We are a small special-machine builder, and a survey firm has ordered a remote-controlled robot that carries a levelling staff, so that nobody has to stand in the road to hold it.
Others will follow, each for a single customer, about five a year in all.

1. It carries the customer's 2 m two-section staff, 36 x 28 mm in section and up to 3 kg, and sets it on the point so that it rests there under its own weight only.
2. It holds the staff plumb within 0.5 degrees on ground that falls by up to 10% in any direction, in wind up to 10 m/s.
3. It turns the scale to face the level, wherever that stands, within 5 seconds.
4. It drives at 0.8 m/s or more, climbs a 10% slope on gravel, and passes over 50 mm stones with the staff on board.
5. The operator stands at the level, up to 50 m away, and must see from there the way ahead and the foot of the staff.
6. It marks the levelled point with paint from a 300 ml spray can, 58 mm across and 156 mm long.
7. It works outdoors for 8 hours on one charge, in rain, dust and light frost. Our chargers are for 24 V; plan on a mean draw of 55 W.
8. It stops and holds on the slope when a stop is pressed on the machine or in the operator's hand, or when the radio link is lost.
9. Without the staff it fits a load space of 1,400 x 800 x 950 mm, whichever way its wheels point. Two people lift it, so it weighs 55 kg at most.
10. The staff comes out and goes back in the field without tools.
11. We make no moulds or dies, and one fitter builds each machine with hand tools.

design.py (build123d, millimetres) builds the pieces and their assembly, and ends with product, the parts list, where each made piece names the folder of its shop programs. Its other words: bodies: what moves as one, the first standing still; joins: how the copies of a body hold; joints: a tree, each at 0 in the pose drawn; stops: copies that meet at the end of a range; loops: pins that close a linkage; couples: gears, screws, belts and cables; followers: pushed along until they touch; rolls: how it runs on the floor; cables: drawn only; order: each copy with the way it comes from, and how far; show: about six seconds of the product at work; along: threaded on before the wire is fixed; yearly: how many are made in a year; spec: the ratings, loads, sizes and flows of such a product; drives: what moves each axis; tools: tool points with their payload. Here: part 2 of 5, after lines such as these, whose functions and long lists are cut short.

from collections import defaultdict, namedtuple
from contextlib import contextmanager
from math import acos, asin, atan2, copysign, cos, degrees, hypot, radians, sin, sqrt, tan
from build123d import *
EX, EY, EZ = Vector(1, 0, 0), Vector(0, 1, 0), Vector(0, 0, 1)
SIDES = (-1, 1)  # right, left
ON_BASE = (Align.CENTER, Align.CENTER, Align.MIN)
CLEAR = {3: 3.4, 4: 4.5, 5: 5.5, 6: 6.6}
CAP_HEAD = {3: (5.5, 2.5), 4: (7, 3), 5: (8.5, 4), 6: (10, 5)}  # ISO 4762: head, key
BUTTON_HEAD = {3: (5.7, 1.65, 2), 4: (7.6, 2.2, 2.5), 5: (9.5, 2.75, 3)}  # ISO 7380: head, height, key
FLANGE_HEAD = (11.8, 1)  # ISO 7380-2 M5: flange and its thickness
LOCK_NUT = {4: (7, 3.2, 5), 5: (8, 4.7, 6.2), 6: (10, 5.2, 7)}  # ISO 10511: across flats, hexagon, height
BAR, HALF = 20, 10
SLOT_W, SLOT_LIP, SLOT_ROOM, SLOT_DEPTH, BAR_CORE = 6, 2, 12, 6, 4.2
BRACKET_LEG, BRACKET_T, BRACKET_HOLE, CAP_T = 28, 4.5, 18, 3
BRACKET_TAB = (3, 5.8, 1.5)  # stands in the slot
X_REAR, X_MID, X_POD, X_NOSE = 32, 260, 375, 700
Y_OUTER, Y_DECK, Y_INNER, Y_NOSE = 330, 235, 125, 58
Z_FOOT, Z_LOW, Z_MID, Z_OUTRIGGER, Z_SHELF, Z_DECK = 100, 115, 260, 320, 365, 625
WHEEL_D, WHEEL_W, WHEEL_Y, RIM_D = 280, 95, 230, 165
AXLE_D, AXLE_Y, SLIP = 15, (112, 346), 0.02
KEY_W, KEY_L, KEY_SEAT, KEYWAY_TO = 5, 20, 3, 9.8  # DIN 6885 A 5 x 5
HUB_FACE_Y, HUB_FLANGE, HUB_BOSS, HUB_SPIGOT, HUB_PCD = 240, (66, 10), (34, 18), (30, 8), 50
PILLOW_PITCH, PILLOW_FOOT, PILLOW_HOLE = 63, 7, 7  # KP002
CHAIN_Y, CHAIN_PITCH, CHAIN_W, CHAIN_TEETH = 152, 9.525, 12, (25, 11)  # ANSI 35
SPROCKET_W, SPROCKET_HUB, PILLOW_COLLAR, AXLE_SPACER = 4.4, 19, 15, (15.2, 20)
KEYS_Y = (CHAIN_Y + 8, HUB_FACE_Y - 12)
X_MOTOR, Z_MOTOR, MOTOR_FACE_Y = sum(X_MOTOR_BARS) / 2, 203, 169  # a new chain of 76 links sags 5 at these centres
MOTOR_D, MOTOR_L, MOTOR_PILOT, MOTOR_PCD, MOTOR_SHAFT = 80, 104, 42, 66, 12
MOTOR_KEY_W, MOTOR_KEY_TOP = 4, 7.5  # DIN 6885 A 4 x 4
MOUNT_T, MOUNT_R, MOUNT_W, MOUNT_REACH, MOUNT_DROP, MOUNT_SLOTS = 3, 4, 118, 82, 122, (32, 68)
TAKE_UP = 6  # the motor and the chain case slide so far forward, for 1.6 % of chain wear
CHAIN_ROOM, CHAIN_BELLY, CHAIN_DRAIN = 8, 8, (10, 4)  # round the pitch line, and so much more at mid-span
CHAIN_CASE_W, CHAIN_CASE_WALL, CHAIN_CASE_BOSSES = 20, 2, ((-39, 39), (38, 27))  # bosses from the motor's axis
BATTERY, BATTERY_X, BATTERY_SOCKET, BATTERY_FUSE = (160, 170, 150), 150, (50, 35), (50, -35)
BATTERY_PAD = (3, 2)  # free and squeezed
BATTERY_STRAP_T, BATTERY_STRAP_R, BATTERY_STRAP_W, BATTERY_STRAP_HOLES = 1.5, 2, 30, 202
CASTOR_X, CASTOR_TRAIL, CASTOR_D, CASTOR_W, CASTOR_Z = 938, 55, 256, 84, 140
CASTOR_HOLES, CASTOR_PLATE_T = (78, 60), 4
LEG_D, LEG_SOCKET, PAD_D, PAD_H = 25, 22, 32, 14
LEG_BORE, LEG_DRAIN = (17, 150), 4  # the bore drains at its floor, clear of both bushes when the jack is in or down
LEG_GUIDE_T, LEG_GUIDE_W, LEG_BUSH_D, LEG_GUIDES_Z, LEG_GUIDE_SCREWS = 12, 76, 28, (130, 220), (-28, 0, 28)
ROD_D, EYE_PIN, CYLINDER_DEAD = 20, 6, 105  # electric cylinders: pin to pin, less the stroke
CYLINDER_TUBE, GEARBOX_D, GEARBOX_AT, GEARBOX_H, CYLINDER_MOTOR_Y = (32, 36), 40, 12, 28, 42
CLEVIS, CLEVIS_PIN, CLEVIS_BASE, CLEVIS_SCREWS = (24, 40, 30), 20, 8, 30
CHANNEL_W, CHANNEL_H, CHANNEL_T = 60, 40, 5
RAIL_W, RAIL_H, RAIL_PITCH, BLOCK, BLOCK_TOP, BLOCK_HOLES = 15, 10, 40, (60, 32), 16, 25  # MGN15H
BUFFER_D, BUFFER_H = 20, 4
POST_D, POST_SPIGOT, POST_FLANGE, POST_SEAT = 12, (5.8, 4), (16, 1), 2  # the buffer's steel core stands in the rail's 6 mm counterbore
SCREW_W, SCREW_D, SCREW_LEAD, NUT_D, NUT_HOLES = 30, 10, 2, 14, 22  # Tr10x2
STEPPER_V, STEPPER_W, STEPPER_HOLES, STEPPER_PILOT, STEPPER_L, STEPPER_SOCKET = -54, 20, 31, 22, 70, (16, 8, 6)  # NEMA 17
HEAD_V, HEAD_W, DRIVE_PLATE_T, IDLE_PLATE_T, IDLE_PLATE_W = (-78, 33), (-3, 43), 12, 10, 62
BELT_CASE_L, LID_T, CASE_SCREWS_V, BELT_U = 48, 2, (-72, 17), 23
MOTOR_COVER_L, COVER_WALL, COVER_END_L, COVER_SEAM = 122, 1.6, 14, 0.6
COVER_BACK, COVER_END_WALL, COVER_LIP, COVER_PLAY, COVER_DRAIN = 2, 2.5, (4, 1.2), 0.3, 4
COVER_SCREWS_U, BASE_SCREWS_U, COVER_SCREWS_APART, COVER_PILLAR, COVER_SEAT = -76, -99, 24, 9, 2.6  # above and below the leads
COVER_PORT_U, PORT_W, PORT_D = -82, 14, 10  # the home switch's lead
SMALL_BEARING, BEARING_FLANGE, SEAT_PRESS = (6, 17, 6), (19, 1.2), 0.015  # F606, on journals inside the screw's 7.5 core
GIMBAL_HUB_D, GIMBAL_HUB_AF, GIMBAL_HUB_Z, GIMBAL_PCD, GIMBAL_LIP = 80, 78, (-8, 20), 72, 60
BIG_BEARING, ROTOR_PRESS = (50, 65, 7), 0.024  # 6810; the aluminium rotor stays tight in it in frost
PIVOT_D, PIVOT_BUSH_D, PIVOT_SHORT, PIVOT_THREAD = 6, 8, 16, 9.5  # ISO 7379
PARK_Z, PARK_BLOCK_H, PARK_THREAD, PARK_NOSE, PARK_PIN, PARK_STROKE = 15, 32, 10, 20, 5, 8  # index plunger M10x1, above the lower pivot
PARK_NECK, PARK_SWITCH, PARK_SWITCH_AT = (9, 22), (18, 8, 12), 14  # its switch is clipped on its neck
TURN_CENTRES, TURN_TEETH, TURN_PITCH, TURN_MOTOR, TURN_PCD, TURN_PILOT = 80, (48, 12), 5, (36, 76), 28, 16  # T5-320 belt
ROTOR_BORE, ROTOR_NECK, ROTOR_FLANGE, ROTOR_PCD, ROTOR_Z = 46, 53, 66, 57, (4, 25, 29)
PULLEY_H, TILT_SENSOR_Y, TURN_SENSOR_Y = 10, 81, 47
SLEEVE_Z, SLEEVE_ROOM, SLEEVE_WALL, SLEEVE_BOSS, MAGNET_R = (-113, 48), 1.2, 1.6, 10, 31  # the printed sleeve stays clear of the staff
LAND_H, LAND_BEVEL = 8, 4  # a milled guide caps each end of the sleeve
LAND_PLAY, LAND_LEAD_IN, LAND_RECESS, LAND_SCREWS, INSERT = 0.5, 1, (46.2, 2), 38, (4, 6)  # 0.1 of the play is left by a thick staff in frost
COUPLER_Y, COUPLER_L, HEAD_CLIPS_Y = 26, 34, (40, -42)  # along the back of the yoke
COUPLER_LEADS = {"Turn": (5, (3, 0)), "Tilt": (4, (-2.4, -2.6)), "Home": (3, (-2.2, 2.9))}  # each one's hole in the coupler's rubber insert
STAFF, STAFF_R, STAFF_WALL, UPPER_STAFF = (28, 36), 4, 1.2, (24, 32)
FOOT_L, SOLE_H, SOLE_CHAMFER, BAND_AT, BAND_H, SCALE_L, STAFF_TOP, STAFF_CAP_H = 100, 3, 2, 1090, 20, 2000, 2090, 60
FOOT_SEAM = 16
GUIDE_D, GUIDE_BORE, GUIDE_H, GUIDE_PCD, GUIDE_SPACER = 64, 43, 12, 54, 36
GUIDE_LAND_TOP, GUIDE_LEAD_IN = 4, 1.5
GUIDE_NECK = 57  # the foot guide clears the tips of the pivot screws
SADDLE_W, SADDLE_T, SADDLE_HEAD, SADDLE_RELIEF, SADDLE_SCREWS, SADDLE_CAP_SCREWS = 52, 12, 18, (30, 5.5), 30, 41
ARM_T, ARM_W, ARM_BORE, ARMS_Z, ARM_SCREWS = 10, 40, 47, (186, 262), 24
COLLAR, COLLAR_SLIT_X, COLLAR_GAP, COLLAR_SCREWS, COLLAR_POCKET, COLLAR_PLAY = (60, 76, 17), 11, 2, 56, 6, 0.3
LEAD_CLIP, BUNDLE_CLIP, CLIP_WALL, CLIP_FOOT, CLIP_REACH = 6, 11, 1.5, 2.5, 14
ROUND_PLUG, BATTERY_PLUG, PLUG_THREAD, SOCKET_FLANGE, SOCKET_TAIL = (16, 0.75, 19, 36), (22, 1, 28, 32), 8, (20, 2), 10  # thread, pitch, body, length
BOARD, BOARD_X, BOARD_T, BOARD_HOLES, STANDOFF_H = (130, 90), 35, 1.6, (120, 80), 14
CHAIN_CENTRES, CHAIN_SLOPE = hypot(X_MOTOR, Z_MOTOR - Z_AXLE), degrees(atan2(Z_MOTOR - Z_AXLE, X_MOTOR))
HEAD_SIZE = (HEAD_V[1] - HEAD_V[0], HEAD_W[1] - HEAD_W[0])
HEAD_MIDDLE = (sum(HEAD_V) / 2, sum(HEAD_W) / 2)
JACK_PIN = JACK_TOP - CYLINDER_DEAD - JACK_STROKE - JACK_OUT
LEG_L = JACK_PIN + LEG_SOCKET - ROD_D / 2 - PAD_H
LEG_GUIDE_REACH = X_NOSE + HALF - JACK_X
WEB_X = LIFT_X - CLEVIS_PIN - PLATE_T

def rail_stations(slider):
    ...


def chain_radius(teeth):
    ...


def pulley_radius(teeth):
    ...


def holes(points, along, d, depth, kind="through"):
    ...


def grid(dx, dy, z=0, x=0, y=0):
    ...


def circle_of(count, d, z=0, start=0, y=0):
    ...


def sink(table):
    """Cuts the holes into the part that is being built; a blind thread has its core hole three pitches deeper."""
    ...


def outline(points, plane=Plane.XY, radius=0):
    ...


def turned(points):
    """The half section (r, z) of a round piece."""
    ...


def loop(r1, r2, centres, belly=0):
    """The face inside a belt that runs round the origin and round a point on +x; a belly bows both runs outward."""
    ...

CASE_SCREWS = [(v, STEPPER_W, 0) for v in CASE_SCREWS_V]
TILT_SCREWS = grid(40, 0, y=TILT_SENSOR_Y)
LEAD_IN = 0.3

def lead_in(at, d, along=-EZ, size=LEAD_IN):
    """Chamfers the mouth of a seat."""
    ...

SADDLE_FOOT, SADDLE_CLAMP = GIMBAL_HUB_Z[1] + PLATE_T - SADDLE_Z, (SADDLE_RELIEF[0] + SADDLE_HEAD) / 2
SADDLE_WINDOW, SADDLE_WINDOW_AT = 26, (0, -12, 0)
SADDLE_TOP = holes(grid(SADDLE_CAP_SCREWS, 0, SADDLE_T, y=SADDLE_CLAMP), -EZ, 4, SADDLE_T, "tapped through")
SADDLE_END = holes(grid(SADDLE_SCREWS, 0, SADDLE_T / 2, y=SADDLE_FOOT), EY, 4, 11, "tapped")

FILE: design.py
def make_cylinder_saddle():
    """Stands on the lift base and holds the cylinder's tube, so that it cannot fold about its pin: y runs up, from the middle of the gearbox, which it clears."""
    wide, top = SADDLE_W / 2, SADDLE_CLAMP + SADDLE_HEAD / 2
    with BuildPart() as saddle:
        extrude(outline([(4 - wide, SADDLE_FOOT), (wide - 4, SADDLE_FOOT), (wide, top), (-wide, top)], radius=2), SADDLE_T, dir=EZ)
        with Locations((0, 0, SADDLE_T - SADDLE_RELIEF[1])):
            Box(SADDLE_W, *SADDLE_RELIEF, align=ON_BASE, mode=Mode.SUBTRACT)
        sink(SADDLE_TOP + SADDLE_END + holes([SADDLE_WINDOW_AT], EZ, SADDLE_WINDOW, SADDLE_T))
    return saddle.part


CLEVIS_GAP = ROD_D + 0.2
CLEVIS_HOLES = holes([(0, CLEVIS[1] / 2, CLEVIS_PIN)], -EY, EYE_PIN + 0.1, CLEVIS[1]) + holes(grid(0, CLEVIS_SCREWS), EZ, 4, 11, "tapped")


def make_clevis():
    with BuildPart() as clevis:
        with BuildSketch():
            RectangleRounded(*CLEVIS[:2], 2)
        extrude(amount=CLEVIS[2])
        with Locations((0, 0, CLEVIS_BASE)):
            Box(CLEVIS[0], CLEVIS_GAP, CLEVIS[2], align=ON_BASE, mode=Mode.SUBTRACT)
        sink(CLEVIS_HOLES)
    return clevis.part


GUIDE_SCREWS = circle_of(3, GUIDE_PCD, start=60)
ARM_TOP = holes([(x, y, ARM_T) for x, y, _ in GUIDE_SCREWS], -EZ, 3, ARM_T, "tapped through")
ARM_END = holes(grid(0, ARM_SCREWS, ARM_T / 2, x=WEB_X), -EX, 4, 11, "tapped")


def make_lift_arm():
    with BuildPart() as arm:
        with BuildSketch() as plan:
            Circle(GUIDE_D / 2)
            Rectangle(WEB_X, ARM_W, align=(Align.MIN, Align.CENTER))
            fillet(plan.vertices().filter_by_position(Axis.X, 1, GUIDE_D / 2 - 1), 10)
            Circle(ARM_BORE / 2, mode=Mode.SUBTRACT)
        extrude(amount=ARM_T)
        sink(ARM_TOP + ARM_END)
    return arm.part


LEG_GUIDE_END = holes([(LEG_GUIDE_REACH, y, LEG_GUIDE_T / 2) for y in LEG_GUIDE_SCREWS], -EX, 4, 9, "tapped")


def make_leg_guide():
    wide, narrow = LEG_GUIDE_W / 2, LEG_BUSH_D / 2 + 8
    with BuildPart() as guide:
        extrude(outline([(-narrow, -narrow), (narrow, -wide), (LEG_GUIDE_REACH, -wide), (LEG_GUIDE_REACH, wide), (narrow, wide), (-narrow, narrow)], radius=3), LEG_GUIDE_T, dir=EZ)
        sink(holes([(0, 0, 0)], EZ, LEG_BUSH_D, LEG_GUIDE_T) + LEG_GUIDE_END)
        lead_in((0, 0, LEG_GUIDE_T), LEG_BUSH_D)
    return guide.part


LAND_SCREWS_AT = grid(LAND_SCREWS, 0)
LAND_HOLES = holes([(x, y, LAND_H) for x, y, _ in LAND_SCREWS_AT], -EZ, CLEAR[3], LAND_H)


def staff_window(play, z=0):
    with BuildSketch(Plane.XY.offset(z)) as window:
        RectangleRounded(STAFF[0] + play, STAFF[1] + play, STAFF_R + play / 2)
    return window.sketch


def make_staff_guide():
    """A short land that turns the staff and lets it slide; the pair keeps the inclinometer true to it within 10 minutes of arc. The sleeve's end lies at z = 0."""
    with BuildPart() as guide:
        with BuildSketch(Plane.XY.offset(-LAND_RECESS[1])):
            Circle(GUIDE_D / 2)
        extrude(amount=LAND_RECESS[1] + LAND_H)
        chamfer(guide.edges().group_by(Axis.Z)[-1], LAND_BEVEL)
        extrude(staff_window(LAND_PLAY), LAND_H, mode=Mode.SUBTRACT)
        chamfer(guide.faces().sort_by(Axis.Z)[-1].inner_wires()[0].edges(), LAND_LEAD_IN)
        sink(holes([(0, 0, 0)], -EZ, *LAND_RECESS) + LAND_HOLES)
    return guide.part


# ================================================================ turned pieces
AXLE_L = AXLE_Y[1] - AXLE_Y[0]
EDGE = 0.5


def make_axle():
    r = (AXLE_D - SLIP) / 2
    with BuildPart() as axle:
        revolve(turned([(0, 0), (r - EDGE, 0), (r, EDGE), (r, AXLE_L - EDGE), (r - EDGE, AXLE_L), (0, AXLE_L)]), Axis.Z)
        with BuildSketch(Plane.YZ.offset(AXLE_D / 2 - KEY_SEAT)):
            with Locations([(0, y - AXLE_Y[0]) for y in KEYS_Y]):
                SlotOverall(KEY_L, KEY_W, rotation=90)
        extrude(amount=KEY_W, mode=Mode.SUBTRACT)
    return axle.part


def keyway(length):
    """Cuts a hub's keyway toward +x."""
    Box(KEYWAY_TO, KEY_W, 2 * length, align=(Align.MIN, Align.CENTER, Align.CENTER), mode=Mode.SUBTRACT)


HUB_BACK = -HUB_FLANGE[1] - HUB_BOSS[1]
HUB_SET_Z = -HUB_FLANGE[1] - 7
HUB_HOLES = (holes(circle_of(4, HUB_PCD, start=45), -EZ, 6, HUB_FLANGE[1], "tapped through")
             + holes([(HUB_BOSS[0] / 2, 0, HUB_SET_Z)], -EX, 5, HUB_BOSS[0] / 2 - KEYWAY_TO, "tapped through"))


def make_wheel_hub():
    bore, spigot, flange, boss, back = AXLE_D / 2, HUB_SPIGOT[0] / 2 - 0.05, HUB_FLANGE[0] / 2, HUB_BOSS[0] / 2, -HUB_FLANGE[1]
    with BuildPart() as hub:
        revolve(turned([(bore, HUB_BACK + EDGE), (bore + EDGE, HUB_BACK), (boss - EDGE, HUB_BACK), (boss, HUB_BACK + EDGE), (boss, back), (flange, back), (flange, 0),
                        (spigot, 0), (spigot, HUB_SPIGOT[1] - EDGE), (spigot - EDGE, HUB_SPIGOT[1]), (bore, HUB_SPIGOT[1])]), Axis.Z)
        keyway(-HUB_BACK)
        sink(HUB_HOLES)
    return hub.part


# Three sleeves fill the axle from bearing to bearing, and set the sprocket and the wheel: from y to y
AXLE_SPACERS = {"Inner spacer": (Y_INNER + PILLOW_COLLAR, CHAIN_Y - SPROCKET_W / 2), "Middle spacer": (CHAIN_Y + SPROCKET_HUB, HUB_FACE_Y + HUB_BACK),
                "Outer spacer": (HUB_FACE_Y + HUB_SPIGOT[1], Y_OUTER - PILLOW_COLLAR)}


def make_axle_spacer(name):
    start, end = AXLE_SPACERS[name]
    return sleeve(*AXLE_SPACER, end - start)


ROTOR_SCREWS = circle_of(4, ROTOR_PCD, ROTOR_Z[2])
ROTOR_HOLES = holes(ROTOR_SCREWS, -EZ, 3, ROTOR_Z[2] - ROTOR_Z[1], "tapped through")


def make_rotor():
    (low, neck, top), seat, bore = ROTOR_Z, (BIG_BEARING[0] + ROTOR_PRESS) / 2, ROTOR_BORE / 2
    with BuildPart() as rotor:
        revolve(turned([(bore, low), (seat - EDGE, low), (seat, low + EDGE), (seat, GIMBAL_HUB_Z[1]), (ROTOR_NECK / 2, GIMBAL_HUB_Z[1]), (ROTOR_NECK / 2, neck),
                        (ROTOR_FLANGE / 2, neck), (ROTOR_FLANGE / 2, top), (bore, top)]), Axis.Z)
        sink(ROTOR_HOLES)
    return rotor.part


def make_foot_guide():
    """Fills the lower gimbal hub; a slim cone leads the staff in, which slides and turns on its four edges in a land that is too short to cock."""
    (low, top), bore, relief = GIMBAL_HUB_Z, GUIDE_BORE / 2, ARM_BORE / 2
    seat, neck, step = BIG_BEARING[1] / 2 - 0.1, GUIDE_NECK / 2, top - 2 * BIG_BEARING[2]
    with BuildPart() as guide:
        revolve(turned([(bore, low), (neck, low), (neck, step), (seat, step), (seat, top - 0.1), (relief, top - 0.1), (bore, GUIDE_LAND_TOP)]), Axis.Z)
    return guide.part


GUIDE_SEAT = GUIDE_H - 3.5
GUIDE_HOLES = holes([(x, y, GUIDE_H) for x, y, _ in GUIDE_SCREWS], -EZ, CLEAR[3], GUIDE_H) + holes([(x, y, GUIDE_H) for x, y, _ in GUIDE_SCREWS], -EZ, 6, GUIDE_H - GUIDE_SEAT, "blind")


def make_guide_ring():
    with BuildPart() as ring:
        with BuildSketch():
            Circle(GUIDE_D / 2)
            Circle(GUIDE_BORE / 2, mode=Mode.SUBTRACT)
        extrude(amount=GUIDE_H)
        for z, along in ((0, EZ), (GUIDE_H, -EZ)):
            lead_in((0, 0, z), GUIDE_BORE, along, GUIDE_LEAD_IN)
        sink(GUIDE_HOLES)
    return ring.part


POST_H = BUFFER_H + POST_FLANGE[1]


def make_stop_post():
    """Clamps the rail's end, and carries the buffer: its spigot takes the thrust and its foot the moment, so the screw only pulls."""
    (spigot, deep), body, flange = POST_SPIGOT, POST_D / 2, POST_FLANGE[0] / 2
    with BuildPart() as post:
        revolve(turned([(0, -deep), (spigot / 2 - LEAD_IN, -deep), (spigot / 2, LEAD_IN - deep), (spigot / 2, 0), (body, 0), (body, BUFFER_H), (flange, BUFFER_H), (flange, POST_H), (0, POST_H)]), Axis.Z)
        sink(holes([(0, 0, -deep)], EZ, CLEAR[3], deep + POST_H) + holes([(0, 0, POST_H)], -EZ, 6, POST_H - POST_SEAT, "blind"))
    return post.part


LEG_DRAIN_Z = LEG_L - LEG_BORE[1] + LEG_DRAIN / 2 + 0.5
LEG_HOLES = (holes([(0, 0, 0)], EZ, 5, 14, "tapped") + holes([(0, LEG_D / 2, JACK_PIN - PAD_H)], -EY, EYE_PIN + 0.1, LEG_D)
             + holes([(0, -LEG_D / 2, LEG_DRAIN_Z)], EY, LEG_DRAIN, (LEG_D - LEG_BORE[0]) / 2 + 1))  # the drain faces the jack plate


def make_jack_leg():
    r, socket = LEG_D / 2, CLEVIS_GAP / 2
    with BuildPart() as leg:
        revolve(turned([(0, 0), (r - EDGE, 0), (r, EDGE), (r, LEG_L - EDGE), (r - EDGE, LEG_L), (socket, LEG_L), (socket, LEG_L - LEG_SOCKET), (0, LEG_L - LEG_SOCKET)]), Axis.Z)
        sink(LEG_HOLES + holes([(0, 0, LEG_L)], -EZ, *LEG_BORE, "blind"))
    return leg.part


# ================================================================ printed pieces
CASE_BOSS_L = MOTOR_FACE_Y - MOUNT_T - CHAIN_Y


def make_chain_case():
    """One of two like halves, which move with the motor: x runs from the axle to the motor. The slot drains the lower half, and takes oil in the upper."""
    big, small = (chain_radius(teeth) + CHAIN_ROOM for teeth in CHAIN_TEETH)
    bosses, rear = [(CHAIN_CENTRES + u, v) for u, v in CHAIN_CASE_BOSSES], Pos(-TAKE_UP, 0)
    with BuildPart() as case:
        with BuildSketch():
            add(rear * loop(big + CHAIN_CASE_WALL, small + CHAIN_CASE_WALL, CHAIN_CENTRES + TAKE_UP, CHAIN_BELLY))
            for u, v in CHAIN_CASE_BOSSES:
                with Locations((CHAIN_CENTRES + u / 2, v / 2)):
                    SlotCenterToCenter(hypot(u, v), 12, rotation=degrees(atan2(v, u)))
            u, v = bosses[0]
            Polygon((u - 70, small), (u, small), (u, v + 6), (u - 70, small + 16), align=None)
            with Locations((-TAKE_UP / 2, 0)):
                SlotCenterToCenter(TAKE_UP + 2, 37, mode=Mode.SUBTRACT)
            with Locations((CHAIN_CENTRES, 0)):
                Circle(13.5, mode=Mode.SUBTRACT)
        extrude(amount=CHAIN_CASE_W / 2, both=True)
        with Locations(bosses):
            Cylinder(5, 2 * CASE_BOSS_L)
            Hole(CLEAR[4] / 2)
        extrude(rear * loop(big, small, CHAIN_CENTRES + TAKE_UP, CHAIN_BELLY), CHAIN_CASE_W / 2 - CHAIN_CASE_WALL, both=True, mode=Mode.SUBTRACT)
        with Locations(rear * Rot(0, 0, CHAIN_SLOPE) * Pos(0, big)):
            Box(CHAIN_DRAIN[0], 4 * CHAIN_CASE_WALL, CHAIN_DRAIN[1], mode=Mode.SUBTRACT)
        split(bisect_by=Plane.ZX)
    return case.part


def make_belt_case():
    with BuildPart() as case:
        with BuildSketch():
            with Locations(HEAD_MIDDLE):
                RectangleRounded(*HEAD_SIZE, 2)
                Rectangle(HEAD_SIZE[0] - 4, HEAD_SIZE[1] - 4, mode=Mode.SUBTRACT)
            for (v, w, _), wall in zip(CASE_SCREWS, HEAD_V):
                with Locations((v, w)):
                    Circle(4.5)
                with Locations(((v + wall) / 2, w)):
                    Rectangle(abs(wall - v), 6)
        extrude(amount=BELT_CASE_L)
        sink(holes(CASE_SCREWS, EZ, CLEAR[4], BELT_CASE_L))
    return case.part


COVER_W = -CHANNEL_W / 2 - HEAD_V[0]
COVER_INSIDE = COVER_W / 2 - COVER_BACK
COVER_SCREWS, BASE_SCREWS = ([Vector(u, v, s * COVER_SCREWS_APART / 2) for s in SIDES] for u, v in ((COVER_SCREWS_U, COVER_SEAT - COVER_W / 2), (BASE_SCREWS_U, COVER_INSIDE)))


def cover_section(u, inset=0):
    """Across the stepper at u, so far inside the cover's skin, up to the back plate."""
    with BuildSketch(Plane.YZ.offset(u)) as section:
        RectangleRounded(COVER_W - 2 * inset, HEAD_SIZE[1] - 2 * inset, max(2 - inset, 0.4))
        Rectangle(COVER_INSIDE, HEAD_SIZE[1] - 2 * inset, align=(Align.MIN, Align.CENTER))
        with Locations((COVER_INSIDE, 0)):
            Rectangle(COVER_W, HEAD_SIZE[1], align=(Align.MIN, Align.CENTER), mode=Mode.SUBTRACT)
    return section.sketch


def make_cover_base():
    """A back plate on the channel, and the end that holds the socket: it stays on with all leads when the cover is off. The origin is on the stepper's face."""
    shoulder, lip = COVER_END_L - MOTOR_COVER_L, COVER_WALL + COVER_PLAY
    with BuildPart() as base:
        with Locations((-MOTOR_COVER_L, COVER_INSIDE, 0)):
            Box(MOTOR_COVER_L - COVER_PLAY, COVER_BACK, HEAD_SIZE[1], align=(Align.MIN, Align.MIN, Align.CENTER))
        extrude(cover_section(-MOTOR_COVER_L), COVER_END_L, dir=EX)
        extrude(cover_section(shoulder, lip), COVER_LIP[0], dir=EX)
        extrude(cover_section(COVER_END_WALL - MOTOR_COVER_L, lip + COVER_LIP[1]), COVER_END_L + COVER_LIP[0], dir=EX, mode=Mode.SUBTRACT)
        sink(holes([(-MOTOR_COVER_L, 0, 0)], EX, ROUND_PLUG[0] + 0.4, COVER_END_WALL) + holes([(COVER_PORT_U, COVER_INSIDE, PORT_W - STEPPER_W)], EY, PORT_D - 2, COVER_BACK))
        sink(holes([(p.X, COVER_INSIDE, p.Z) for p in COVER_SCREWS + BASE_SCREWS], EY, CLEAR[3], COVER_BACK))
        sink(holes([(shoulder - COVER_END_L / 2, 0, -HEAD_SIZE[1] / 2)], EZ, COVER_DRAIN, lip + COVER_LIP[1]))
    return base.part


def make_motor_cover():
    """Open toward the channel: it comes off sideways, and no lead passes through it."""
    start, length = COVER_END_L + COVER_SEAM - MOTOR_COVER_L, MOTOR_COVER_L - COVER_END_L - COVER_SEAM - COVER_PLAY
    with BuildPart() as cover:
        extrude(cover_section(start), length, dir=EX)
        extrude(cover_section(start, COVER_WALL), length, dir=EX, mode=Mode.SUBTRACT)
        with BuildSketch(Plane.XZ.offset(-COVER_INSIDE)):  # pillars for its screws
            with Locations([(p.X, p.Z) for p in COVER_SCREWS]):
                Circle(COVER_PILLAR / 2)
        extrude(amount=COVER_W - COVER_BACK - COVER_WALL)
        sink(holes(COVER_SCREWS, EY, CLEAR[3], COVER_W) + holes(COVER_SCREWS, -EY, 6.2, COVER_SEAT))
        sink(holes([(u, 0, -HEAD_SIZE[1] / 2) for u in (-6, COVER_PORT_U - 6)], EZ, COVER_DRAIN, COVER_WALL))
    return cover.part


PULLEY_SEAT = PULLEY_H - 2
SLEEVE_R, SLEEVE_L = ROTOR_BORE / 2 - 0.15, SLEEVE_Z[1] - SLEEVE_Z[0]
MAGNET_AT = (MAGNET_R * cos(radians(45)), MAGNET_R * sin(radians(45)), ROTOR_Z[2])


def make_staff_pulley():
    """T5 pulley whose long sleeve lines the rotor, and carries a staff guide on each end."""
    r, low = pulley_radius(TURN_TEETH[0]), ROTOR_Z[2]
    with BuildPart() as pulley:
        with BuildSketch(Plane.XY.offset(low)):
            Circle(r)
            with PolarLocations(r, TURN_TEETH[0]):
                Polygon((0.5, -1.7), (0.5, 1.7), (-1.5, 0.8), (-1.5, -0.8), align=None, mode=Mode.SUBTRACT)
        extrude(amount=PULLEY_H)
        with Locations((0, 0, low), (0, 0, low + PULLEY_H - 1)):
            Cylinder(r + 2, 1, align=ON_BASE)
        with BuildSketch(Plane.XY.offset(SLEEVE_Z[0])):
            Circle(SLEEVE_R)
            Rectangle(*(size + SLEEVE_ROOM + 2 * SLEEVE_WALL for size in STAFF), mode=Mode.INTERSECT)
        extrude(amount=SLEEVE_L)
        for z, high in ((SLEEVE_Z[0], SLEEVE_BOSS), (GIMBAL_HUB_Z[0], SLEEVE_Z[1] - GIMBAL_HUB_Z[0])):
            with Locations((0, 0, z)):
                Cylinder(SLEEVE_R, high, align=ON_BASE)
        extrude(staff_window(SLEEVE_ROOM, SLEEVE_Z[0]), SLEEVE_L, mode=Mode.SUBTRACT)
        for z, along in zip(SLEEVE_Z, (EZ, -EZ)):
            sink(holes(grid(LAND_SCREWS, 0, z), along, INSERT[0], INSERT[1] + 1.5, "blind"))
        sink(holes(ROTOR_SCREWS, EZ, CLEAR[3], PULLEY_H) + holes([(x, y, low + PULLEY_SEAT) for x, y, _ in ROTOR_SCREWS], EZ, 6.2, PULLEY_H))
        sink(holes([MAGNET_AT], EZ, 6.2, 3.2, "blind"))
    return pulley.part


def collar_part(side):
    """What lies on this side of the slit: the fork, which keeps the nuts from turning, or the cap in front of it."""
    screws = grid(0, COLLAR_SCREWS, x=-COLLAR[0] / 2)
    with BuildPart() as collar:
        with BuildSketch():
            RectangleRounded(*COLLAR[:2], 5)
            RectangleRounded(STAFF[0], STAFF[1] + COLLAR_PLAY, STAFF_R, mode=Mode.SUBTRACT)
        extrude(amount=COLLAR[2] / 2, both=True)
        sink(holes(screws, EX, CLEAR[4], COLLAR[0]))
        with BuildSketch(Plane.YZ.offset(-COLLAR[0] / 2)):
            with Locations(grid(COLLAR_SCREWS, 0)):
                RegularPolygon(LOCK_NUT[4][0] / 2 + 0.15, 6, major_radius=False)
        extrude(amount=COLLAR_POCKET, mode=Mode.SUBTRACT)
        split(bisect_by=Plane(origin=EX * (COLLAR_SLIT_X + side * COLLAR_GAP / 2), z_dir=EX * side))
    return collar.part


def make_staff_collar():
    return collar_part(-1)


def make_collar_cap():
    return collar_part(1)


# ================================================================ bought fasteners and fittings
def hex_socket(z, key, depth):
    with BuildSketch(Plane.XY.offset(z)) as socket:
        RegularPolygon(key / 2, 6, major_radius=False)
    extrude(socket.sketch, -depth, mode=Mode.SUBTRACT)


def hexagon(flats, z=0):
    with BuildSketch(Plane.XY.offset(z)) as sketch:
        RegularPolygon(flats / 2, 6, major_radius=False)
    return sketch.sketch


def make_cap_screw(d, length):
    head, key = CAP_HEAD[d]
    with BuildPart() as screw:
        revolve(turned([(0, -length), (0.38 * d, -length), (d / 2, 0.12 * d - length), (d / 2, 0), (head / 2, 0), (head / 2, d), (0, d)]), Axis.Z)
        hex_socket(d, key, 0.55 * d)
    return screw.part


def make_button_screw(d, length):
    head, high, key = BUTTON_HEAD[d]
    with BuildPart() as screw:
        revolve(turned([(0, -length), (0.38 * d, -length), (d / 2, 0.12 * d - length), (d / 2, 0), (head / 2, 0), (head / 2, 0.15 * high), (0.4 * head, 0.6 * high), (0.65 * key, high), (0, high)]), Axis.Z)
        hex_socket(high, key, 0.6 * high)
    return screw.part


def make_flange_screw(length):
    (flange, rim), (_, high, key) = FLANGE_HEAD, BUTTON_HEAD[5]
    with BuildPart() as screw:
        revolve(turned([(0, -length), (1.9, -length), (2.5, 0.6 - length), (2.5, 0), (flange / 2, 0), (flange / 2, rim), (4.2, rim), (0.65 * key, high), (0, high)]), Axis.Z)
        hex_socket(high, key, 0.6 * high)
    return screw.part


def make_set_screw(d, length):
    with BuildPart() as screw:
        revolve(turned([(0, -length), (0.38 * d, -length), (d / 2, 0.12 * d - length), (d / 2, 0), (0, 0)]), Axis.Z)
        hex_socket(0, d / 2, 0.4 * length)
    return screw.part


def make_shoulder_screw(length):
    r, tip = PIVOT_D / 2 - 0.02, -length - PIVOT_THREAD
    with BuildPart() as screw:
        revolve(turned([(0, tip), (2, tip), (2.5, tip + 0.5), (2.5, -length), (r, -length), (r, 0), (5, 0), (5, 4.5), (0, 4.5)]), Axis.Z)
        hex_socket(4.5, 3, 2.5)
    return screw.part


def make_wing_screw():
    with BuildPart() as screw:
        revolve(turned([(0, -60), (2, -60), (2, 0), (5, 0), (4, 9), (0, 9)]), Axis.Z)
        extrude(outline([(-4, 2), (4, 2), (12, 8), (12, 15), (6, 15), (2, 8), (-2, 8), (-6, 15), (-12, 15), (-12, 8)], Plane.XZ, 1.5), 1.5, both=True)
    return screw.part


def make_lock_nut(d):
    flats, body, high = LOCK_NUT[d]
    with BuildPart() as nut:
        extrude(hexagon(flats), body)
        Cylinder(0.47 * flats, high, align=ON_BASE)
        Hole(d / 2)
    return nut.part


def make_bearing_nut():
    with BuildPart() as nut:
        extrude(hexagon(10), 3)
        revolve(turned([(3, 0), (4.9, 0), (5.9, 0.7), (5.9, 2.3), (4.9, 3), (3, 3)]), Axis.Z, mode=Mode.INTERSECT)
    return nut.part


SLOT_NUT_Z = (-5.5, -0.8)


def make_slot_nut(d):
    """Hammer nut, as locked: the slot runs along x, and the bar's face is z = 0. Its spring bears on the slot's floor and keeps it where it is put."""
    (low, top), wide, reach = SLOT_NUT_Z, SLOT_W / 2 - 0.1, SLOT_ROOM / 2 - 0.5
    with BuildPart() as nut:
        revolve(turned([(0, low), (2.55, low), (2.55, -SLOT_DEPTH), (2.85, -SLOT_DEPTH), (2.85, low), (3.3, low), (reach, -3.3), (reach, -SLOT_LIP), (wide - 0.05, -SLOT_LIP), (wide - 0.05, top), (0, top)]), Axis.Z)
        Box(2 * wide, BAR, BAR, mode=Mode.INTERSECT)
        with Locations([(-s * wide / 2, s * reach / 2, -SLOT_LIP - 0.5) for s in SIDES]):
            Box(wide, reach, 1)
        Hole(d / 2)
    return nut.part


def angle_bracket(high, hole):
    with BuildPart() as bracket:
        extrude(outline([(0, 0), (BRACKET_LEG, 0), (BRACKET_LEG, BRACKET_T), (BRACKET_T, high), (0, high)], Plane.XZ), HALF, both=True)
        with Locations((BRACKET_T, 0, BRACKET_T)):
            Box(BRACKET_LEG, BAR - 6, high, align=(Align.MIN, Align.CENTER, Align.MIN), mode=Mode.SUBTRACT)
        with Locations((BRACKET_LEG - BRACKET_TAB[0], 0, 0)):
            Box(*BRACKET_TAB, align=(Align.CENTER, Align.CENTER, Align.MAX))
        if high == BRACKET_LEG:
            with Locations((0, 0, BRACKET_LEG - BRACKET_TAB[0])):
                Box(*BRACKET_TAB[::-1], align=(Align.MAX, Align.CENTER, Align.CENTER))
        sink(holes([(BRACKET_HOLE, 0, 0)], EZ, CLEAR[5], BRACKET_T) + holes([(0, 0, hole)], EX, CLEAR[5], BRACKET_T))
    return bracket.part


def make_corner_bracket():
    return angle_bracket(BRACKET_LEG, BRACKET_HOLE)


def make_cross_bracket():
    return angle_bracket(BAR, HALF)


def make_end_cap():
    with BuildPart() as cap:
        with BuildSketch():
            RectangleRounded(BAR, BAR, 1.5)
        extrude(amount=CAP_T)
        revolve(turned([(0, -5), (BAR_CORE / 2 - 0.4, -5), (BAR_CORE / 2 + 0.02, -4.4), (BAR_CORE / 2 + 0.02, 0), (0, 0)]), Axis.Z)
    return cap.part


def sleeve(bore, d, length):
    with BuildPart() as part:
        Cylinder(d / 2, length, align=ON_BASE)
        Hole(bore / 2)
    return part.part


def flanged_bush(bore, d, length, flange, flange_t):
    with BuildPart() as bush:
        revolve(turned([(bore / 2, -length), (d / 2 - 0.3, -length), (d / 2, 0.5 - length), (d / 2, 0), (flange / 2, 0), (flange / 2, flange_t), (bore / 2, flange_t)]), Axis.Z)
    return bush.part


def make_pivot_bush():
    return flanged_bush(PIVOT_D, PIVOT_BUSH_D + 0.04, 9, 12, 0.9)


def make_leg_bush():
    return flanged_bush(LEG_D + 0.1, LEG_BUSH_D + 0.06, LEG_GUIDE_T, 35, 1.5)


def make_cable_bush():
    return flanged_bush(PORT_D - 2, PORT_D + 0.08, CHANNEL_T, PORT_D + 2, 0.6)


def make_round_socket():
    """The panel's outer face is z = 0; the pins and the key are inside"""
    r, (flange, rim) = ROUND_PLUG[0] / 2, SOCKET_FLANGE
    with BuildPart() as socket:
        revolve(turned([(0, -SOCKET_TAIL), (r, -SOCKET_TAIL), (r, 0), (flange / 2, 0), (flange / 2, rim), (r, rim), (r, rim + PLUG_THREAD), (0, rim + PLUG_THREAD)]), Axis.Z)
    return socket.part


def make_plug(size):
    """Screws over its socket's thread; its boot seals and grips the cable."""
    bore, r, length = size[0] / 2, size[2] / 2, size[3]
    with BuildPart() as plug:
        revolve(turned([(0, PLUG_THREAD + 0.5), (bore, PLUG_THREAD + 0.5), (bore, 0), (r, 0), (r, 12), (r - 1.5, 12), (r - 1.5, length - 10), (r - 3, length), (0, length)]), Axis.Z)
    return plug.part

def make_round_coupler():
    """A socket in a closed shell: its thread points along z, and its gland seals and grips each lead in a hole of its own."""
    thread_r, r = ROUND_PLUG[0] / 2, ROUND_PLUG[2] / 2
    with BuildPart() as coupler:
        revolve(turned([(0, -COUPLER_L), (r - 2, -COUPLER_L), (r - 0.5, 2 - COUPLER_L), (r - 0.5, 10 - COUPLER_L), (r, 10 - COUPLER_L), (r, 0), (thread_r, 0), (thread_r, PLUG_THREAD), (0, PLUG_THREAD)]), Axis.Z)
        for d, at in COUPLER_LEADS.values():
            sink(holes([(*at, -COUPLER_L)], EZ, d, PLUG_THREAD, "blind"))
    return coupler.part


def make_insert():
    with BuildPart() as insert:
        Cylinder(INSERT[0] / 2, INSERT[1], align=(Align.CENTER, Align.CENTER, Align.MAX))
        Hole(1.5)
    return insert.part


PARK_COLLAR = (7, 2)


def make_index_plunger():
    """Its nose points along z, from the face that it is screwed against."""
    with BuildPart() as body:
        extrude(hexagon(12), -5)
        revolve(turned([(0, -PARK_NECK[1]), (PARK_NECK[0] / 2, -PARK_NECK[1]), (PARK_NECK[0] / 2, 0), (PARK_THREAD / 2, 0), (PARK_THREAD / 2, PARK_NOSE), (0, PARK_NOSE)]), Axis.Z)
        Hole(PARK_PIN / 2 + 0.01)
        sink(holes([(0, 0, 0)], EZ, PARK_COLLAR[0] + 0.1, PARK_COLLAR[1] + PARK_STROKE))
    return body.part


def make_index_pin():
    r, collar, knob = PARK_PIN / 2 - 0.01, PARK_COLLAR[0] / 2, -PARK_NECK[1] - 1 - PARK_STROKE
    with BuildPart() as pin:
        revolve(turned([(0, knob - 14), (7, knob - 14), (9, knob - 12), (9, knob - 8), (6, knob - 5), (6, knob), (r, knob), (r, 0), (collar, 0), (collar, PARK_COLLAR[1]),
                        (r, PARK_COLLAR[1]), (r, PARK_NOSE - 0.6), (r - 0.6, PARK_NOSE), (0, PARK_NOSE)]), Axis.Z)
    return pin.part


def make_pin_switch():
    """Senses a magnet in the index pin, and conducts only while that is drawn right back; its lead leaves toward -x."""
    length, wide, high = PARK_SWITCH
    with BuildPart() as switch:
        with BuildSketch():
            Circle(PARK_NECK[0] / 2 + CLIP_WALL)
            Rectangle(length, wide, align=(Align.MAX, Align.CENTER))
            Circle(PARK_NECK[0] / 2, mode=Mode.SUBTRACT)
        extrude(amount=high / 2, both=True)
    return switch.part


def make_standoff():
    return sleeve(3, 4.2, STANDOFF_H)


def race(size):
    return size[0] / 2 + 0.16 * (size[1] - size[0])


def make_inner_ring(size):
    return sleeve(size[0], 2 * race(size), size[2])


def make_outer_ring(size, flange=None):
    r, land, outer, wide = race(size) + 0.05, size[1] / 2 - 0.14 * (size[1] - size[0]), size[1] / 2, size[2]
    with BuildPart() as ring:
        revolve(turned([(r, 0.3), (land, 0.3), (land, 0), (outer, 0), (outer, wide), (land, wide), (land, wide - 0.3), (r, wide - 0.3)]), Axis.Z)
        if flange:
            revolve(turned([(land, wide - flange[1]), (flange[0] / 2, wide - flange[1]), (flange[0] / 2, wide), (land, wide)]), Axis.Z)
    return ring.part


def make_key():
    with BuildPart() as key:
        with BuildSketch(Plane.YZ.offset(AXLE_D / 2 - KEY_SEAT)):
            SlotOverall(KEY_L - 0.1, KEY_W, rotation=90)
        extrude(amount=KEY_W)
    return key.part


def make_magnet():
    with BuildPart() as magnet:
        Cylinder(3, 3, align=ON_BASE)
    return magnet.part


# ================================================================ bought wheels and drives, about z, which points outward
def tyre_section(d, width, rim, bead, shoulder):
    half, r = width / 2, d / 2
    with BuildSketch(Plane.XZ) as section:
        with BuildLine():
            Polyline((rim / 2 + 6, bead), (rim / 2, bead), (rim / 2, -bead), (rim / 2 + 6, -bead))
            for s in SIDES:
                ThreePointArc((rim / 2 + 6, s * bead), ((rim / 2 + r - shoulder) / 2 + 3, s * half), (r - shoulder, s * (half - 7)))
            ThreePointArc((r - shoulder, 7 - half), (r, 0), (r - shoulder, half - 7))
        make_face()
    return section.sketch


def make_drive_tyre():
    r, knobs, deep = WHEEL_D / 2, 22, 7
    with BuildPart() as tyre:
        revolve(tyre_section(WHEEL_D, WHEEL_W, RIM_D, 36, 14), Axis.Z)
        for s in SIDES:
            revolve(turned([(r - deep, s * 12), (r + 1, s * 11), (r + 1, s * 19), (r - deep - 1, s * 18)]), Axis.Z, mode=Mode.SUBTRACT)
            with BuildSketch(Plane.XZ) as gap:
                Polygon((r - deep - 1, s * 15), (r + 2, s * 15), (r + 2, s * 50), (r - 30, s * 50), (r - 17, s * 36), align=None)
            notch = extrude(gap.sketch, 6, both=True, mode=Mode.PRIVATE)
            with PolarLocations(0, knobs):
                add(notch, mode=Mode.SUBTRACT)
        with PolarLocations(r, knobs, start_angle=180 / knobs):
            Box(2 * deep - 1, 12, 30, mode=Mode.SUBTRACT)
    return tyre.part


def make_drive_rim():
    r = RIM_D / 2
    half = [(r - 4, 30), (r - 7, 37), (r - 5, 41), (r + 3, 42), (r + 5.5, 39), (r + 5.5, 36), (r, 36)]
    with BuildPart() as rim:
        revolve(turned([(a, -b) for a, b in reversed(half)] + half), Axis.Z)
    return rim.part


WHEEL_DISC_T = 6


def make_wheel_disc():
    r, seat = RIM_D / 2 - 4, HUB_FACE_Y - WHEEL_Y
    with BuildPart() as disc:
        revolve(turned([(HUB_SPIGOT[0] / 2, seat), (40, seat), (55, seat + 12), (r, seat + 12), (r, seat + 18), (53, seat + 18), (38, seat + WHEEL_DISC_T), (HUB_SPIGOT[0] / 2, seat + WHEEL_DISC_T)]), Axis.Z)
        sink(holes(circle_of(4, HUB_PCD, seat, 45), EZ, CLEAR[6], WHEEL_DISC_T))
    return disc.part


VALVE_AT = (50, 0, HUB_FACE_Y - WHEEL_Y + 18)


def make_tyre_valve():
    with BuildPart() as valve:
        revolve(turned([(0, 0), (5, 0), (5, 3), (3.5, 4), (3.5, 12), (0, 12)]), Axis.Z)
    return valve.part


def make_pillow_block():
    """KP002: its foot lies toward +x."""
    foot = X_REAR - HALF
    with BuildPart() as block:
        with BuildSketch():
            Circle(21)
            with Locations((foot, 0)):
                Rectangle(PILLOW_FOOT, 80, align=(Align.MAX, Align.CENTER))
                Rectangle(foot, 40, align=(Align.MAX, Align.CENTER))
        extrude(amount=8, both=True)
        revolve(turned([(0, -8), (12.05, -8), (12.05, -3.05), (14.05, -3.05), (14.05, 3.05), (12.05, 3.05), (12.05, 8), (0, 8)]), Axis.Z, mode=Mode.SUBTRACT)
        sink(holes(grid(0, PILLOW_PITCH, x=foot), -EX, PILLOW_HOLE, PILLOW_FOOT))
    return block.part


PILLOW_SET = holes([(-12, 0, 11.5)], EX, 4, 5, "tapped through")


def make_pillow_ring():
    with BuildPart() as ring:
        revolve(turned([(AXLE_D / 2, -6), (12, -6), (12, -3), (14, -3), (14, 3), (12, 3), (12, PILLOW_COLLAR), (AXLE_D / 2, PILLOW_COLLAR)]), Axis.Z)
        sink(PILLOW_SET)
    return ring.part


def sprocket_teeth(teeth):
    r = chain_radius(teeth)
    with BuildSketch() as plate:
        Circle(r + 2.6)
        with PolarLocations(r, teeth):
            Circle(2.6, mode=Mode.SUBTRACT)
            Polygon((-0.5, -2.5), (3, -3.9), (3, 3.9), (-0.5, 2.5), align=None, mode=Mode.SUBTRACT)
    return plate.sketch


WHEEL_SPROCKET_SET = holes([(17, 0, 11)], -EX, 5, 17 - KEYWAY_TO, "tapped through")
MOTOR_SPROCKET_SET = holes([(12, 0, 9.5)], -EX, 4, 12 - MOTOR_KEY_TOP, "tapped through")


def make_wheel_sprocket():
    with BuildPart() as sprocket:
        extrude(sprocket_teeth(CHAIN_TEETH[0]), SPROCKET_W / 2, both=True)
        Cylinder(17, SPROCKET_HUB, align=ON_BASE)
        Hole(AXLE_D / 2)
        keyway(20)
        sink(WHEEL_SPROCKET_SET)
    return sprocket.part


def make_motor_sprocket():
    with BuildPart() as sprocket:
        extrude(sprocket_teeth(CHAIN_TEETH[1]), SPROCKET_W / 2, both=True)
        Cylinder(12, 13, align=ON_BASE)
        Hole(MOTOR_SHAFT / 2)
        Box(MOTOR_KEY_TOP + 0.3, MOTOR_KEY_W, 30, align=(Align.MIN, Align.CENTER, Align.CENTER), mode=Mode.SUBTRACT)
        sink(MOTOR_SPROCKET_SET)
    return sprocket.part


def make_chain():  # the rollers that lie in the sprockets are left out
    big, small = (chain_radius(teeth) for teeth in CHAIN_TEETH)
    lean = acos((big - small) / CHAIN_CENTRES)
    with BuildPart() as chain:
        extrude(loop(big + 4.3, small + 4.3, CHAIN_CENTRES), CHAIN_W / 2, both=True)
        extrude(loop(big - 4.3, small - 4.3, CHAIN_CENTRES), CHAIN_W / 2, both=True, mode=Mode.SUBTRACT)
        extrude(loop(big + 2.6, small + 2.6, CHAIN_CENTRES), 2.4, both=True, mode=Mode.SUBTRACT)
        for s in SIDES:
            start = Location((big * cos(lean), s * big * sin(lean)), s * (degrees(lean) - 90))
            with Locations([start * Pos(k * CHAIN_PITCH, 0) for k in range(2, 28)]):
                Box(4.4, 10, 4.8, mode=Mode.SUBTRACT)
    return chain.part


DRIVE_MOTOR_TAPS = holes(circle_of(4, MOTOR_PCD, start=45), EZ, 5, 10, "tapped")


def make_drive_motor():
    r = MOTOR_D / 2
    with BuildPart() as motor:
        revolve(turned([(MOTOR_SHAFT / 2 + 0.03, -2.5), (MOTOR_PILOT / 2, -2.5), (MOTOR_PILOT / 2, 0), (r, 0), (r, 38), (r - 2, 38), (r - 2, MOTOR_L - 12),
                        (0, MOTOR_L - 12), (0, 20), (MOTOR_SHAFT / 2 + 0.03, 20)]), Axis.Z)
        sink(DRIVE_MOTOR_TAPS)
    return motor.part


def make_drive_motor_cap():
    r, low = MOTOR_D / 2, MOTOR_L - 12
    with BuildPart() as cap:
        revolve(turned([(0, low), (r, low), (r, MOTOR_L - 1), (r - 3, MOTOR_L - 1), (r - 3, low + 5), (14, low + 5), (13, MOTOR_L), (0, MOTOR_L)]), Axis.Z)
        with Locations((0, 0, low + 5)):
            with PolarLocations(25, 16):
                Box(25, 2, 5, align=ON_BASE)
    return cap.part


def flatted_shaft(d, inside, length, flat_from):
    """A motor's output along +z, with a flat toward +x."""
    with BuildPart() as shaft:
        with Locations((0, 0, -inside)):
            Cylinder(d / 2 - 0.005, inside + length, align=ON_BASE)
        with Locations((d / 2 - 0.5, 0, flat_from)):
            Box(d, d, length, align=(Align.MIN, Align.CENTER, Align.MIN), mode=Mode.SUBTRACT)
    return shaft.part


def make_drive_motor_shaft():
    """Comes with its key."""
    with BuildPart() as shaft:
        with Locations((0, 0, -19.9)):
            Cylinder(MOTOR_SHAFT / 2 - 0.005, 40.9, align=ON_BASE)
        with BuildSketch(Plane.YZ):
            with Locations((0, 12)):
                SlotOverall(16, MOTOR_KEY_W, rotation=90)
        extrude(amount=MOTOR_KEY_TOP)
    return shaft.part


def make_battery():
    with BuildPart() as battery:
        Box(*BATTERY, align=ON_BASE)
        chamfer(battery.edges(), 4)
        with Locations((*BATTERY_SOCKET, BATTERY[2]), (*BATTERY_FUSE, BATTERY[2])):  # its socket, and the cap of its fuse
            Cylinder(BATTERY_PLUG[0] / 2, PLUG_THREAD, align=ON_BASE)
    return battery.part


def make_battery_pad():
    with BuildPart() as pad:
        Box(BATTERY_STRAP_W, BATTERY[1] - 20, BATTERY_PAD[0], align=ON_BASE)
    return pad.part


# ================================================================ castor: the origin is on the swivel axis, under the outrigger
CASTOR_DROP = Z_OUTRIGGER - HALF - CASTOR_Z


def make_castor_plate():
    with BuildPart() as plate:
        with BuildSketch():
            RectangleRounded(CASTOR_HOLES[0] + BAR, CASTOR_HOLES[1] + 36, 8)
        extrude(amount=-CASTOR_PLATE_T)
        revolve(turned([(0, -CASTOR_PLATE_T), (33, -CASTOR_PLATE_T), (35, -8), (33, -14), (8, -14), (8, -19.1), (24, -19.1), (24, -24), (0, -24)]), Axis.Z)
        sink(holes(grid(*CASTOR_HOLES), -EZ, CLEAR[5], CASTOR_PLATE_T))
    return plate.part


def make_castor_fork():
    axle, wide = (-CASTOR_TRAIL, -CASTOR_DROP), CASTOR_W / 2 + 6
    with BuildPart() as fork:
        with BuildSketch(Plane.XZ):
            Polygon((30, -14.05), (-30, -14.05), (-32, -52), (axle[0] - 19, axle[1] + 6), (axle[0] + 19, axle[1] - 6), (22, -60), (30, -44), align=None)
            with Locations(axle):
                Circle(20)
        extrude(amount=wide + 4, both=True)
        half = [(wide - 12, -14.05), (wide - 6, -18), (wide - 4, -34), (wide + 4, -52), (wide + 4, -CASTOR_DROP - 30)]
        extrude(outline([(-y, z) for y, z in reversed(half)] + half, Plane.YZ), 100, both=True, mode=Mode.INTERSECT)
        half = [(wide - 13, -19), (wide - 10, -21), (wide - 8, -35), (wide, -53), (wide, -CASTOR_DROP - 30)]
        extrude(outline([(-y, z) for y, z in reversed(half)] + half, Plane.YZ), 100, both=True, mode=Mode.SUBTRACT)
        sink(holes([(0, 0, 0)], -EZ, 16.1, 20) + holes([(axle[0], -wide - 4, axle[1])], EY, 16, 2 * wide + 8))
    return fork.part


def make_castor_bolt():
    wide = CASTOR_W / 2 + 10
    with BuildPart() as bolt:
        Cylinder(8, 2 * wide + 26)
        for s in SIDES:
            extrude(hexagon(24, s * wide), s * 10)
    return bolt.part


def make_castor_rim():
    wide = CASTOR_W / 2 + 5.9
    half = [(8.05, wide), (17, wide), (17, 20), (26, 14), (44, 14), (52, 28), (61, 34), (64.5, 33), (64.5, 30), (59, 30)]
    with BuildPart() as rim:
        revolve(turned([(r, -z) for r, z in reversed(half)] + half), Axis.Z)
        with PolarLocations(35, 4, start_angle=45):
            Cylinder(6, 40)
    return rim.part


def make_castor_tyre():
    r, blocks = CASTOR_D / 2, 36
    with BuildPart() as tyre:
        revolve(tyre_section(CASTOR_D, CASTOR_W, 118, 30, 16), Axis.Z)
        for z, floor in ((8, r - 4), (23, r - 10)):
            for s in SIDES:
                revolve(turned([(floor, s * (z - 1.5)), (r + 1, s * (z - 1.5)), (r + 1, s * (z + 1.5)), (floor, s * (z + 1.5))]), Axis.Z, mode=Mode.SUBTRACT)
        half = [(r - 3, 9), (r - 9, 22), (r - 19, 33), (r - 30, 44), (r + 2, 44)]
        groove = extrude(outline([(a, -b) for a, b in reversed(half)] + half, Plane.XZ), 1.8, both=True, mode=Mode.PRIVATE)
        with PolarLocations(0, blocks, start_angle=180 / blocks):
            add(groove, mode=Mode.SUBTRACT)
    return tyre.part


# ================================================================ electric cylinders: from the rear pin along z, the motor toward +y
def make_cylinder(stroke):
    mouth, top = CYLINDER_DEAD + stroke - 20, GEARBOX_AT + GEARBOX_H
    with BuildPart() as case:
        with Locations((0, 0, -ROD_D / 2)):
            Cylinder(ROD_D / 2, ROD_D / 2 + GEARBOX_AT, align=ON_BASE)
        with BuildSketch(Plane.XY.offset(GEARBOX_AT)):
            with Locations((0, CYLINDER_MOTOR_Y / 2)):
                SlotCenterToCenter(CYLINDER_MOTOR_Y, GEARBOX_D, rotation=90)
        extrude(amount=GEARBOX_H)
        with BuildSketch(Plane.XY.offset(GEARBOX_AT + 8)):  # the seam of its cover
            with Locations((0, CYLINDER_MOTOR_Y / 2)):
                SlotCenterToCenter(CYLINDER_MOTOR_Y, GEARBOX_D + 2, rotation=90)
                SlotCenterToCenter(CYLINDER_MOTOR_Y, GEARBOX_D - 1.2, rotation=90, mode=Mode.SUBTRACT)
        extrude(amount=1, mode=Mode.SUBTRACT)
        with BuildSketch(Plane.XY.offset(top)):
            RectangleRounded(*CYLINDER_TUBE, 9)
        extrude(amount=mouth - top)
        with BuildSketch(Plane.XY.offset(mouth)):  # the cap that holds the rod's wiper
            RectangleRounded(CYLINDER_TUBE[0] + 1, CYLINDER_TUBE[1] + 1, 9.5)
        extrude(amount=-10)
        with Locations((0, CYLINDER_MOTOR_Y, top)):
            Cylinder(19, 78, align=ON_BASE)
        sink(holes([(0, 0, mouth)], -EZ, ROD_D + 0.1, mouth - 50) + holes([(0, -ROD_D / 2, 0)], EY, EYE_PIN + 0.1, ROD_D))
    return case.part


def make_cylinder_rod(stroke):
    """The origin is its pin."""
    with BuildPart() as rod:
        revolve(turned([(0, 50 - CYLINDER_DEAD - stroke), (ROD_D / 2, 50 - CYLINDER_DEAD - stroke), (ROD_D / 2, ROD_D / 2 - 1), (ROD_D / 2 - 1, ROD_D / 2), (0, ROD_D / 2)]), Axis.Z)
        sink(holes([(0, -ROD_D / 2, 0)], EY, EYE_PIN + 0.1, ROD_D))
    return rod.part


def make_jack_pad():
    with BuildPart() as pad:
        revolve(turned([(5, 0), (PAD_D / 2 - 2, 0), (PAD_D / 2, 3), (PAD_D / 2, PAD_H), (CLEAR[5] / 2, PAD_H), (CLEAR[5] / 2, PAD_H - 6), (5, PAD_H - 6)]), Axis.Z)
    return pad.part


# ================================================================ slider parts
RAIL_SEAT = RAIL_H - 4.5


def rail_section(play):
    w, g = RAIL_W / 2 + play, RAIL_W / 2 - 1.2 + play
    half = [(w, 0), (w, 5.5), (g, 6.5), (g, 7.5), (w, 8.5), (w, RAIL_H + play)]
    return outline([(-v, h) for v, h in reversed(half)] + half, Plane.YZ)


def make_rail(slider):
    stations = rail_stations(slider)
    with BuildPart() as rail:
        extrude(rail_section(0), stations[-1] + 15, both=True)
        sink(holes([(u, 0, 0) for u in stations], EZ, 3.5, RAIL_H) + holes([(u, 0, RAIL_SEAT) for u in stations], EZ, 6, RAIL_H))
    return rail.part


BLOCK_TAPS = holes(grid(BLOCK_HOLES, BLOCK_HOLES, BLOCK_TOP), -EZ, 3, 4.5, "tapped")


def make_rail_block():
    with BuildPart() as block:
        with Locations((0, 0, 4)):
            Box(*BLOCK, BLOCK_TOP - 4, align=ON_BASE)
        extrude(rail_section(0.015), BLOCK[0], both=True, mode=Mode.SUBTRACT)
        sink(BLOCK_TAPS)
    return block.part


def make_buffer():
    return sleeve(POST_D, BUFFER_D, BUFFER_H)


SCREW_THREAD_U = (DRIVE_PLATE_T + 0.5, DRIVE_PLATE_T + 5.5)
BEARING_SUNK = SMALL_BEARING[2] - BEARING_FLANGE[1]
BEARING_GAP = DRIVE_PLATE_T - 2 * BEARING_SUNK  # a spacer fills it, so that the nut clamps the inner rings and not the balls


def make_lead_screw(slider):
    """Along z, from the channel's drive end; the far journal floats in its bearing."""
    r, journal, near, far = SCREW_D / 2, SMALL_BEARING[0] / 2, -BEARING_FLANGE[1], BEARING_FLANGE[1] - slider.length
    with BuildPart() as screw:
        revolve(turned([(0, far - SMALL_BEARING[2] - EDGE), (journal - EDGE, far - SMALL_BEARING[2] - EDGE), (journal, far - SMALL_BEARING[2]), (journal, far + 1), (r, far + 1), (r, near), (journal, near),
                        (journal, SCREW_THREAD_U[1]), (2.495, SCREW_THREAD_U[1]), (2.495, 35), (0, 35)]), Axis.Z)
        with Locations((2, 0, 25)):
            Box(5, 5, 10, align=(Align.MIN, Align.CENTER, Align.MIN), mode=Mode.SUBTRACT)
    return screw.part


def make_lead_nut():
    with BuildPart() as nut:
        with BuildSketch():
            SlotOverall(NUT_HOLES + 10, 17)
        extrude(amount=4)
        with BuildSketch():
            Circle(NUT_D / 2)
        extrude(amount=-20)
        Hole(SCREW_D / 2 + 0.05)
        sink(holes(grid(NUT_HOLES, 0), EZ, CLEAR[3], 4))
    return nut.part


STEPPER_TAPS = holes(grid(STEPPER_HOLES, STEPPER_HOLES), -EZ, 3, 5, "tapped")


def make_stepper():
    with BuildPart() as motor:
        with BuildSketch() as body:
            Rectangle(42, 42)
            chamfer(body.vertices(), 4)
        extrude(amount=-STEPPER_L)
        Cylinder(STEPPER_PILOT / 2, 2, align=ON_BASE)
        with Locations((0, 0, -STEPPER_L)):  # its keyed socket, with the plug in
            Box(*STEPPER_SOCKET, align=(Align.CENTER, Align.CENTER, Align.MAX))
        sink(STEPPER_TAPS + holes([(0, 0, 2)], -EZ, 5.06, 22))
    return motor.part


def make_stepper_shaft():
    return flatted_shaft(5, 19.9, 24, 6)


SCREW_PULLEY_R = 6.1
SCREW_PULLEY_SET = holes([(8, 0, 7.25)], -EX, 3, 6, "tapped through")


def toothed(r, teeth, width):
    with BuildSketch() as sketch:
        Circle(r)
        with PolarLocations(r, teeth):
            Circle(width / 2, mode=Mode.SUBTRACT)
    return sketch.sketch


def make_screw_pulley():
    """GT2, 20 teeth; the belt runs at z = 0."""
    with BuildPart() as pulley:
        extrude(toothed(SCREW_PULLEY_R, 20, 1.2), 3.5, both=True)
        for s, length in ((1, 7.5), (-1, 1.5)):
            with BuildSketch(Plane.XY.offset(s * 3.5)):
                Circle(8)
            extrude(amount=s * length)
        Hole(2.5)
        sink(SCREW_PULLEY_SET)
    return pulley.part


def belt(r1, r2, centres, thickness, width):
    with BuildPart() as band:
        extrude(loop(r1 + thickness, r2 + thickness, centres), width / 2, both=True)
        extrude(loop(r1, r2, centres), width / 2, both=True, mode=Mode.SUBTRACT)
    return band.part


def make_screw_belt():
    return belt(SCREW_PULLEY_R, SCREW_PULLEY_R, hypot(STEPPER_V, SCREW_W - STEPPER_W), 0.8, 6)


def make_home_sensor():
    with BuildPart() as sensor:
        Box(24, 8, 8, align=ON_BASE)
        Hole(CLEAR[3] / 2)
    return sensor.part


# ================================================================ staff turn and staff
TURN_MOTOR_TAPS = holes(circle_of(4, TURN_PCD, start=45), -EZ, 3, 6, "tapped")


def make_turn_motor():
    r, length = TURN_MOTOR[0] / 2, TURN_MOTOR[1]
    with BuildPart() as motor:
        revolve(turned([(3.03, 2), (TURN_PILOT / 2, 2), (TURN_PILOT / 2, 0), (r, 0), (r, -28), (r - 0.8, -28), (r - 0.8, 10 - length), (r - 2, 10 - length), (r - 2, -length), (0, -length), (0, -12), (3.03, -12)]), Axis.Z)
        sink(TURN_MOTOR_TAPS)
    return motor.part


def make_turn_motor_shaft():
    return flatted_shaft(6, 11.9, 21, 4)


TURN_PINION_SET = holes([(7.5, 0, -7.3)], -EX, 3, 5, "tapped through")


def make_turn_pinion():
    """T5, 12 teeth; the belt runs at z = 0."""
    r = pulley_radius(TURN_TEETH[1])
    with BuildPart() as pinion:
        extrude(toothed(r, TURN_TEETH[1], 2.8), 4, both=True)
        with Locations((0, 0, -5), (0, 0, 4)):
            Cylinder(r + 2, 1, align=ON_BASE)
        with Locations((0, 0, -9.6)):
            Cylinder(7.5, 4.6, align=ON_BASE)
        Hole(3)
        sink(TURN_PINION_SET)
    return pinion.part


def make_turn_belt():
    return belt(*map(pulley_radius, TURN_TEETH), TURN_CENTRES, 1.2, 7)


TILT_SENSOR_TAPS = holes([(x, 0, 0) for x, _, _ in TILT_SCREWS], -EZ, 3, 6, "tapped")


def make_inclinometer():
    with BuildPart() as sensor:
        with BuildSketch():
            RectangleRounded(52, 34, 4)
        extrude(amount=-11)
        sink(TILT_SENSOR_TAPS)
    return sensor.part


def staff_section(size, low, high, first, last):
    """Heights count from the sole. The scale faces +x: 5 mm bars that change sides every 50."""
    with BuildPart() as tube:
        with BuildSketch(Plane.XY.offset(low)):
            RectangleRounded(*size, STAFF_R)
            RectangleRounded(size[0] - 2 * STAFF_WALL, size[1] - 2 * STAFF_WALL, STAFF_R - STAFF_WALL, mode=Mode.SUBTRACT)
        extrude(amount=high - low)
        with BuildSketch(Plane.YZ.offset(size[0] / 2)):
            with Locations([(5.5 * SIDES[z // 50 % 2], z + 2.5) for z in range(first, last, 10)]):
                Rectangle(11, 5)
        extrude(amount=-0.3, mode=Mode.SUBTRACT)
    return tube.part


def make_staff_foot():
    """The staff's own steel shoe, flush with the tube; its flat sole is the zero of the scale."""
    with BuildPart() as foot:
        with BuildSketch():
            RectangleRounded(*STAFF, STAFF_R)
        extrude(amount=SOLE_H)
        chamfer(foot.edges().group_by(Axis.Z)[0], SOLE_CHAMFER)
        add(staff_section(STAFF, SOLE_H, FOOT_L, 10, FOOT_L))
        with BuildSketch(Plane.XY.offset(FOOT_SEAM)):
            Rectangle(STAFF[0] + 2, STAFF[1] + 2)
            RectangleRounded(STAFF[0] - 0.6, STAFF[1] - 0.6, STAFF_R - 0.3, mode=Mode.SUBTRACT)
        extrude(amount=0.6, mode=Mode.SUBTRACT)
    return foot.part
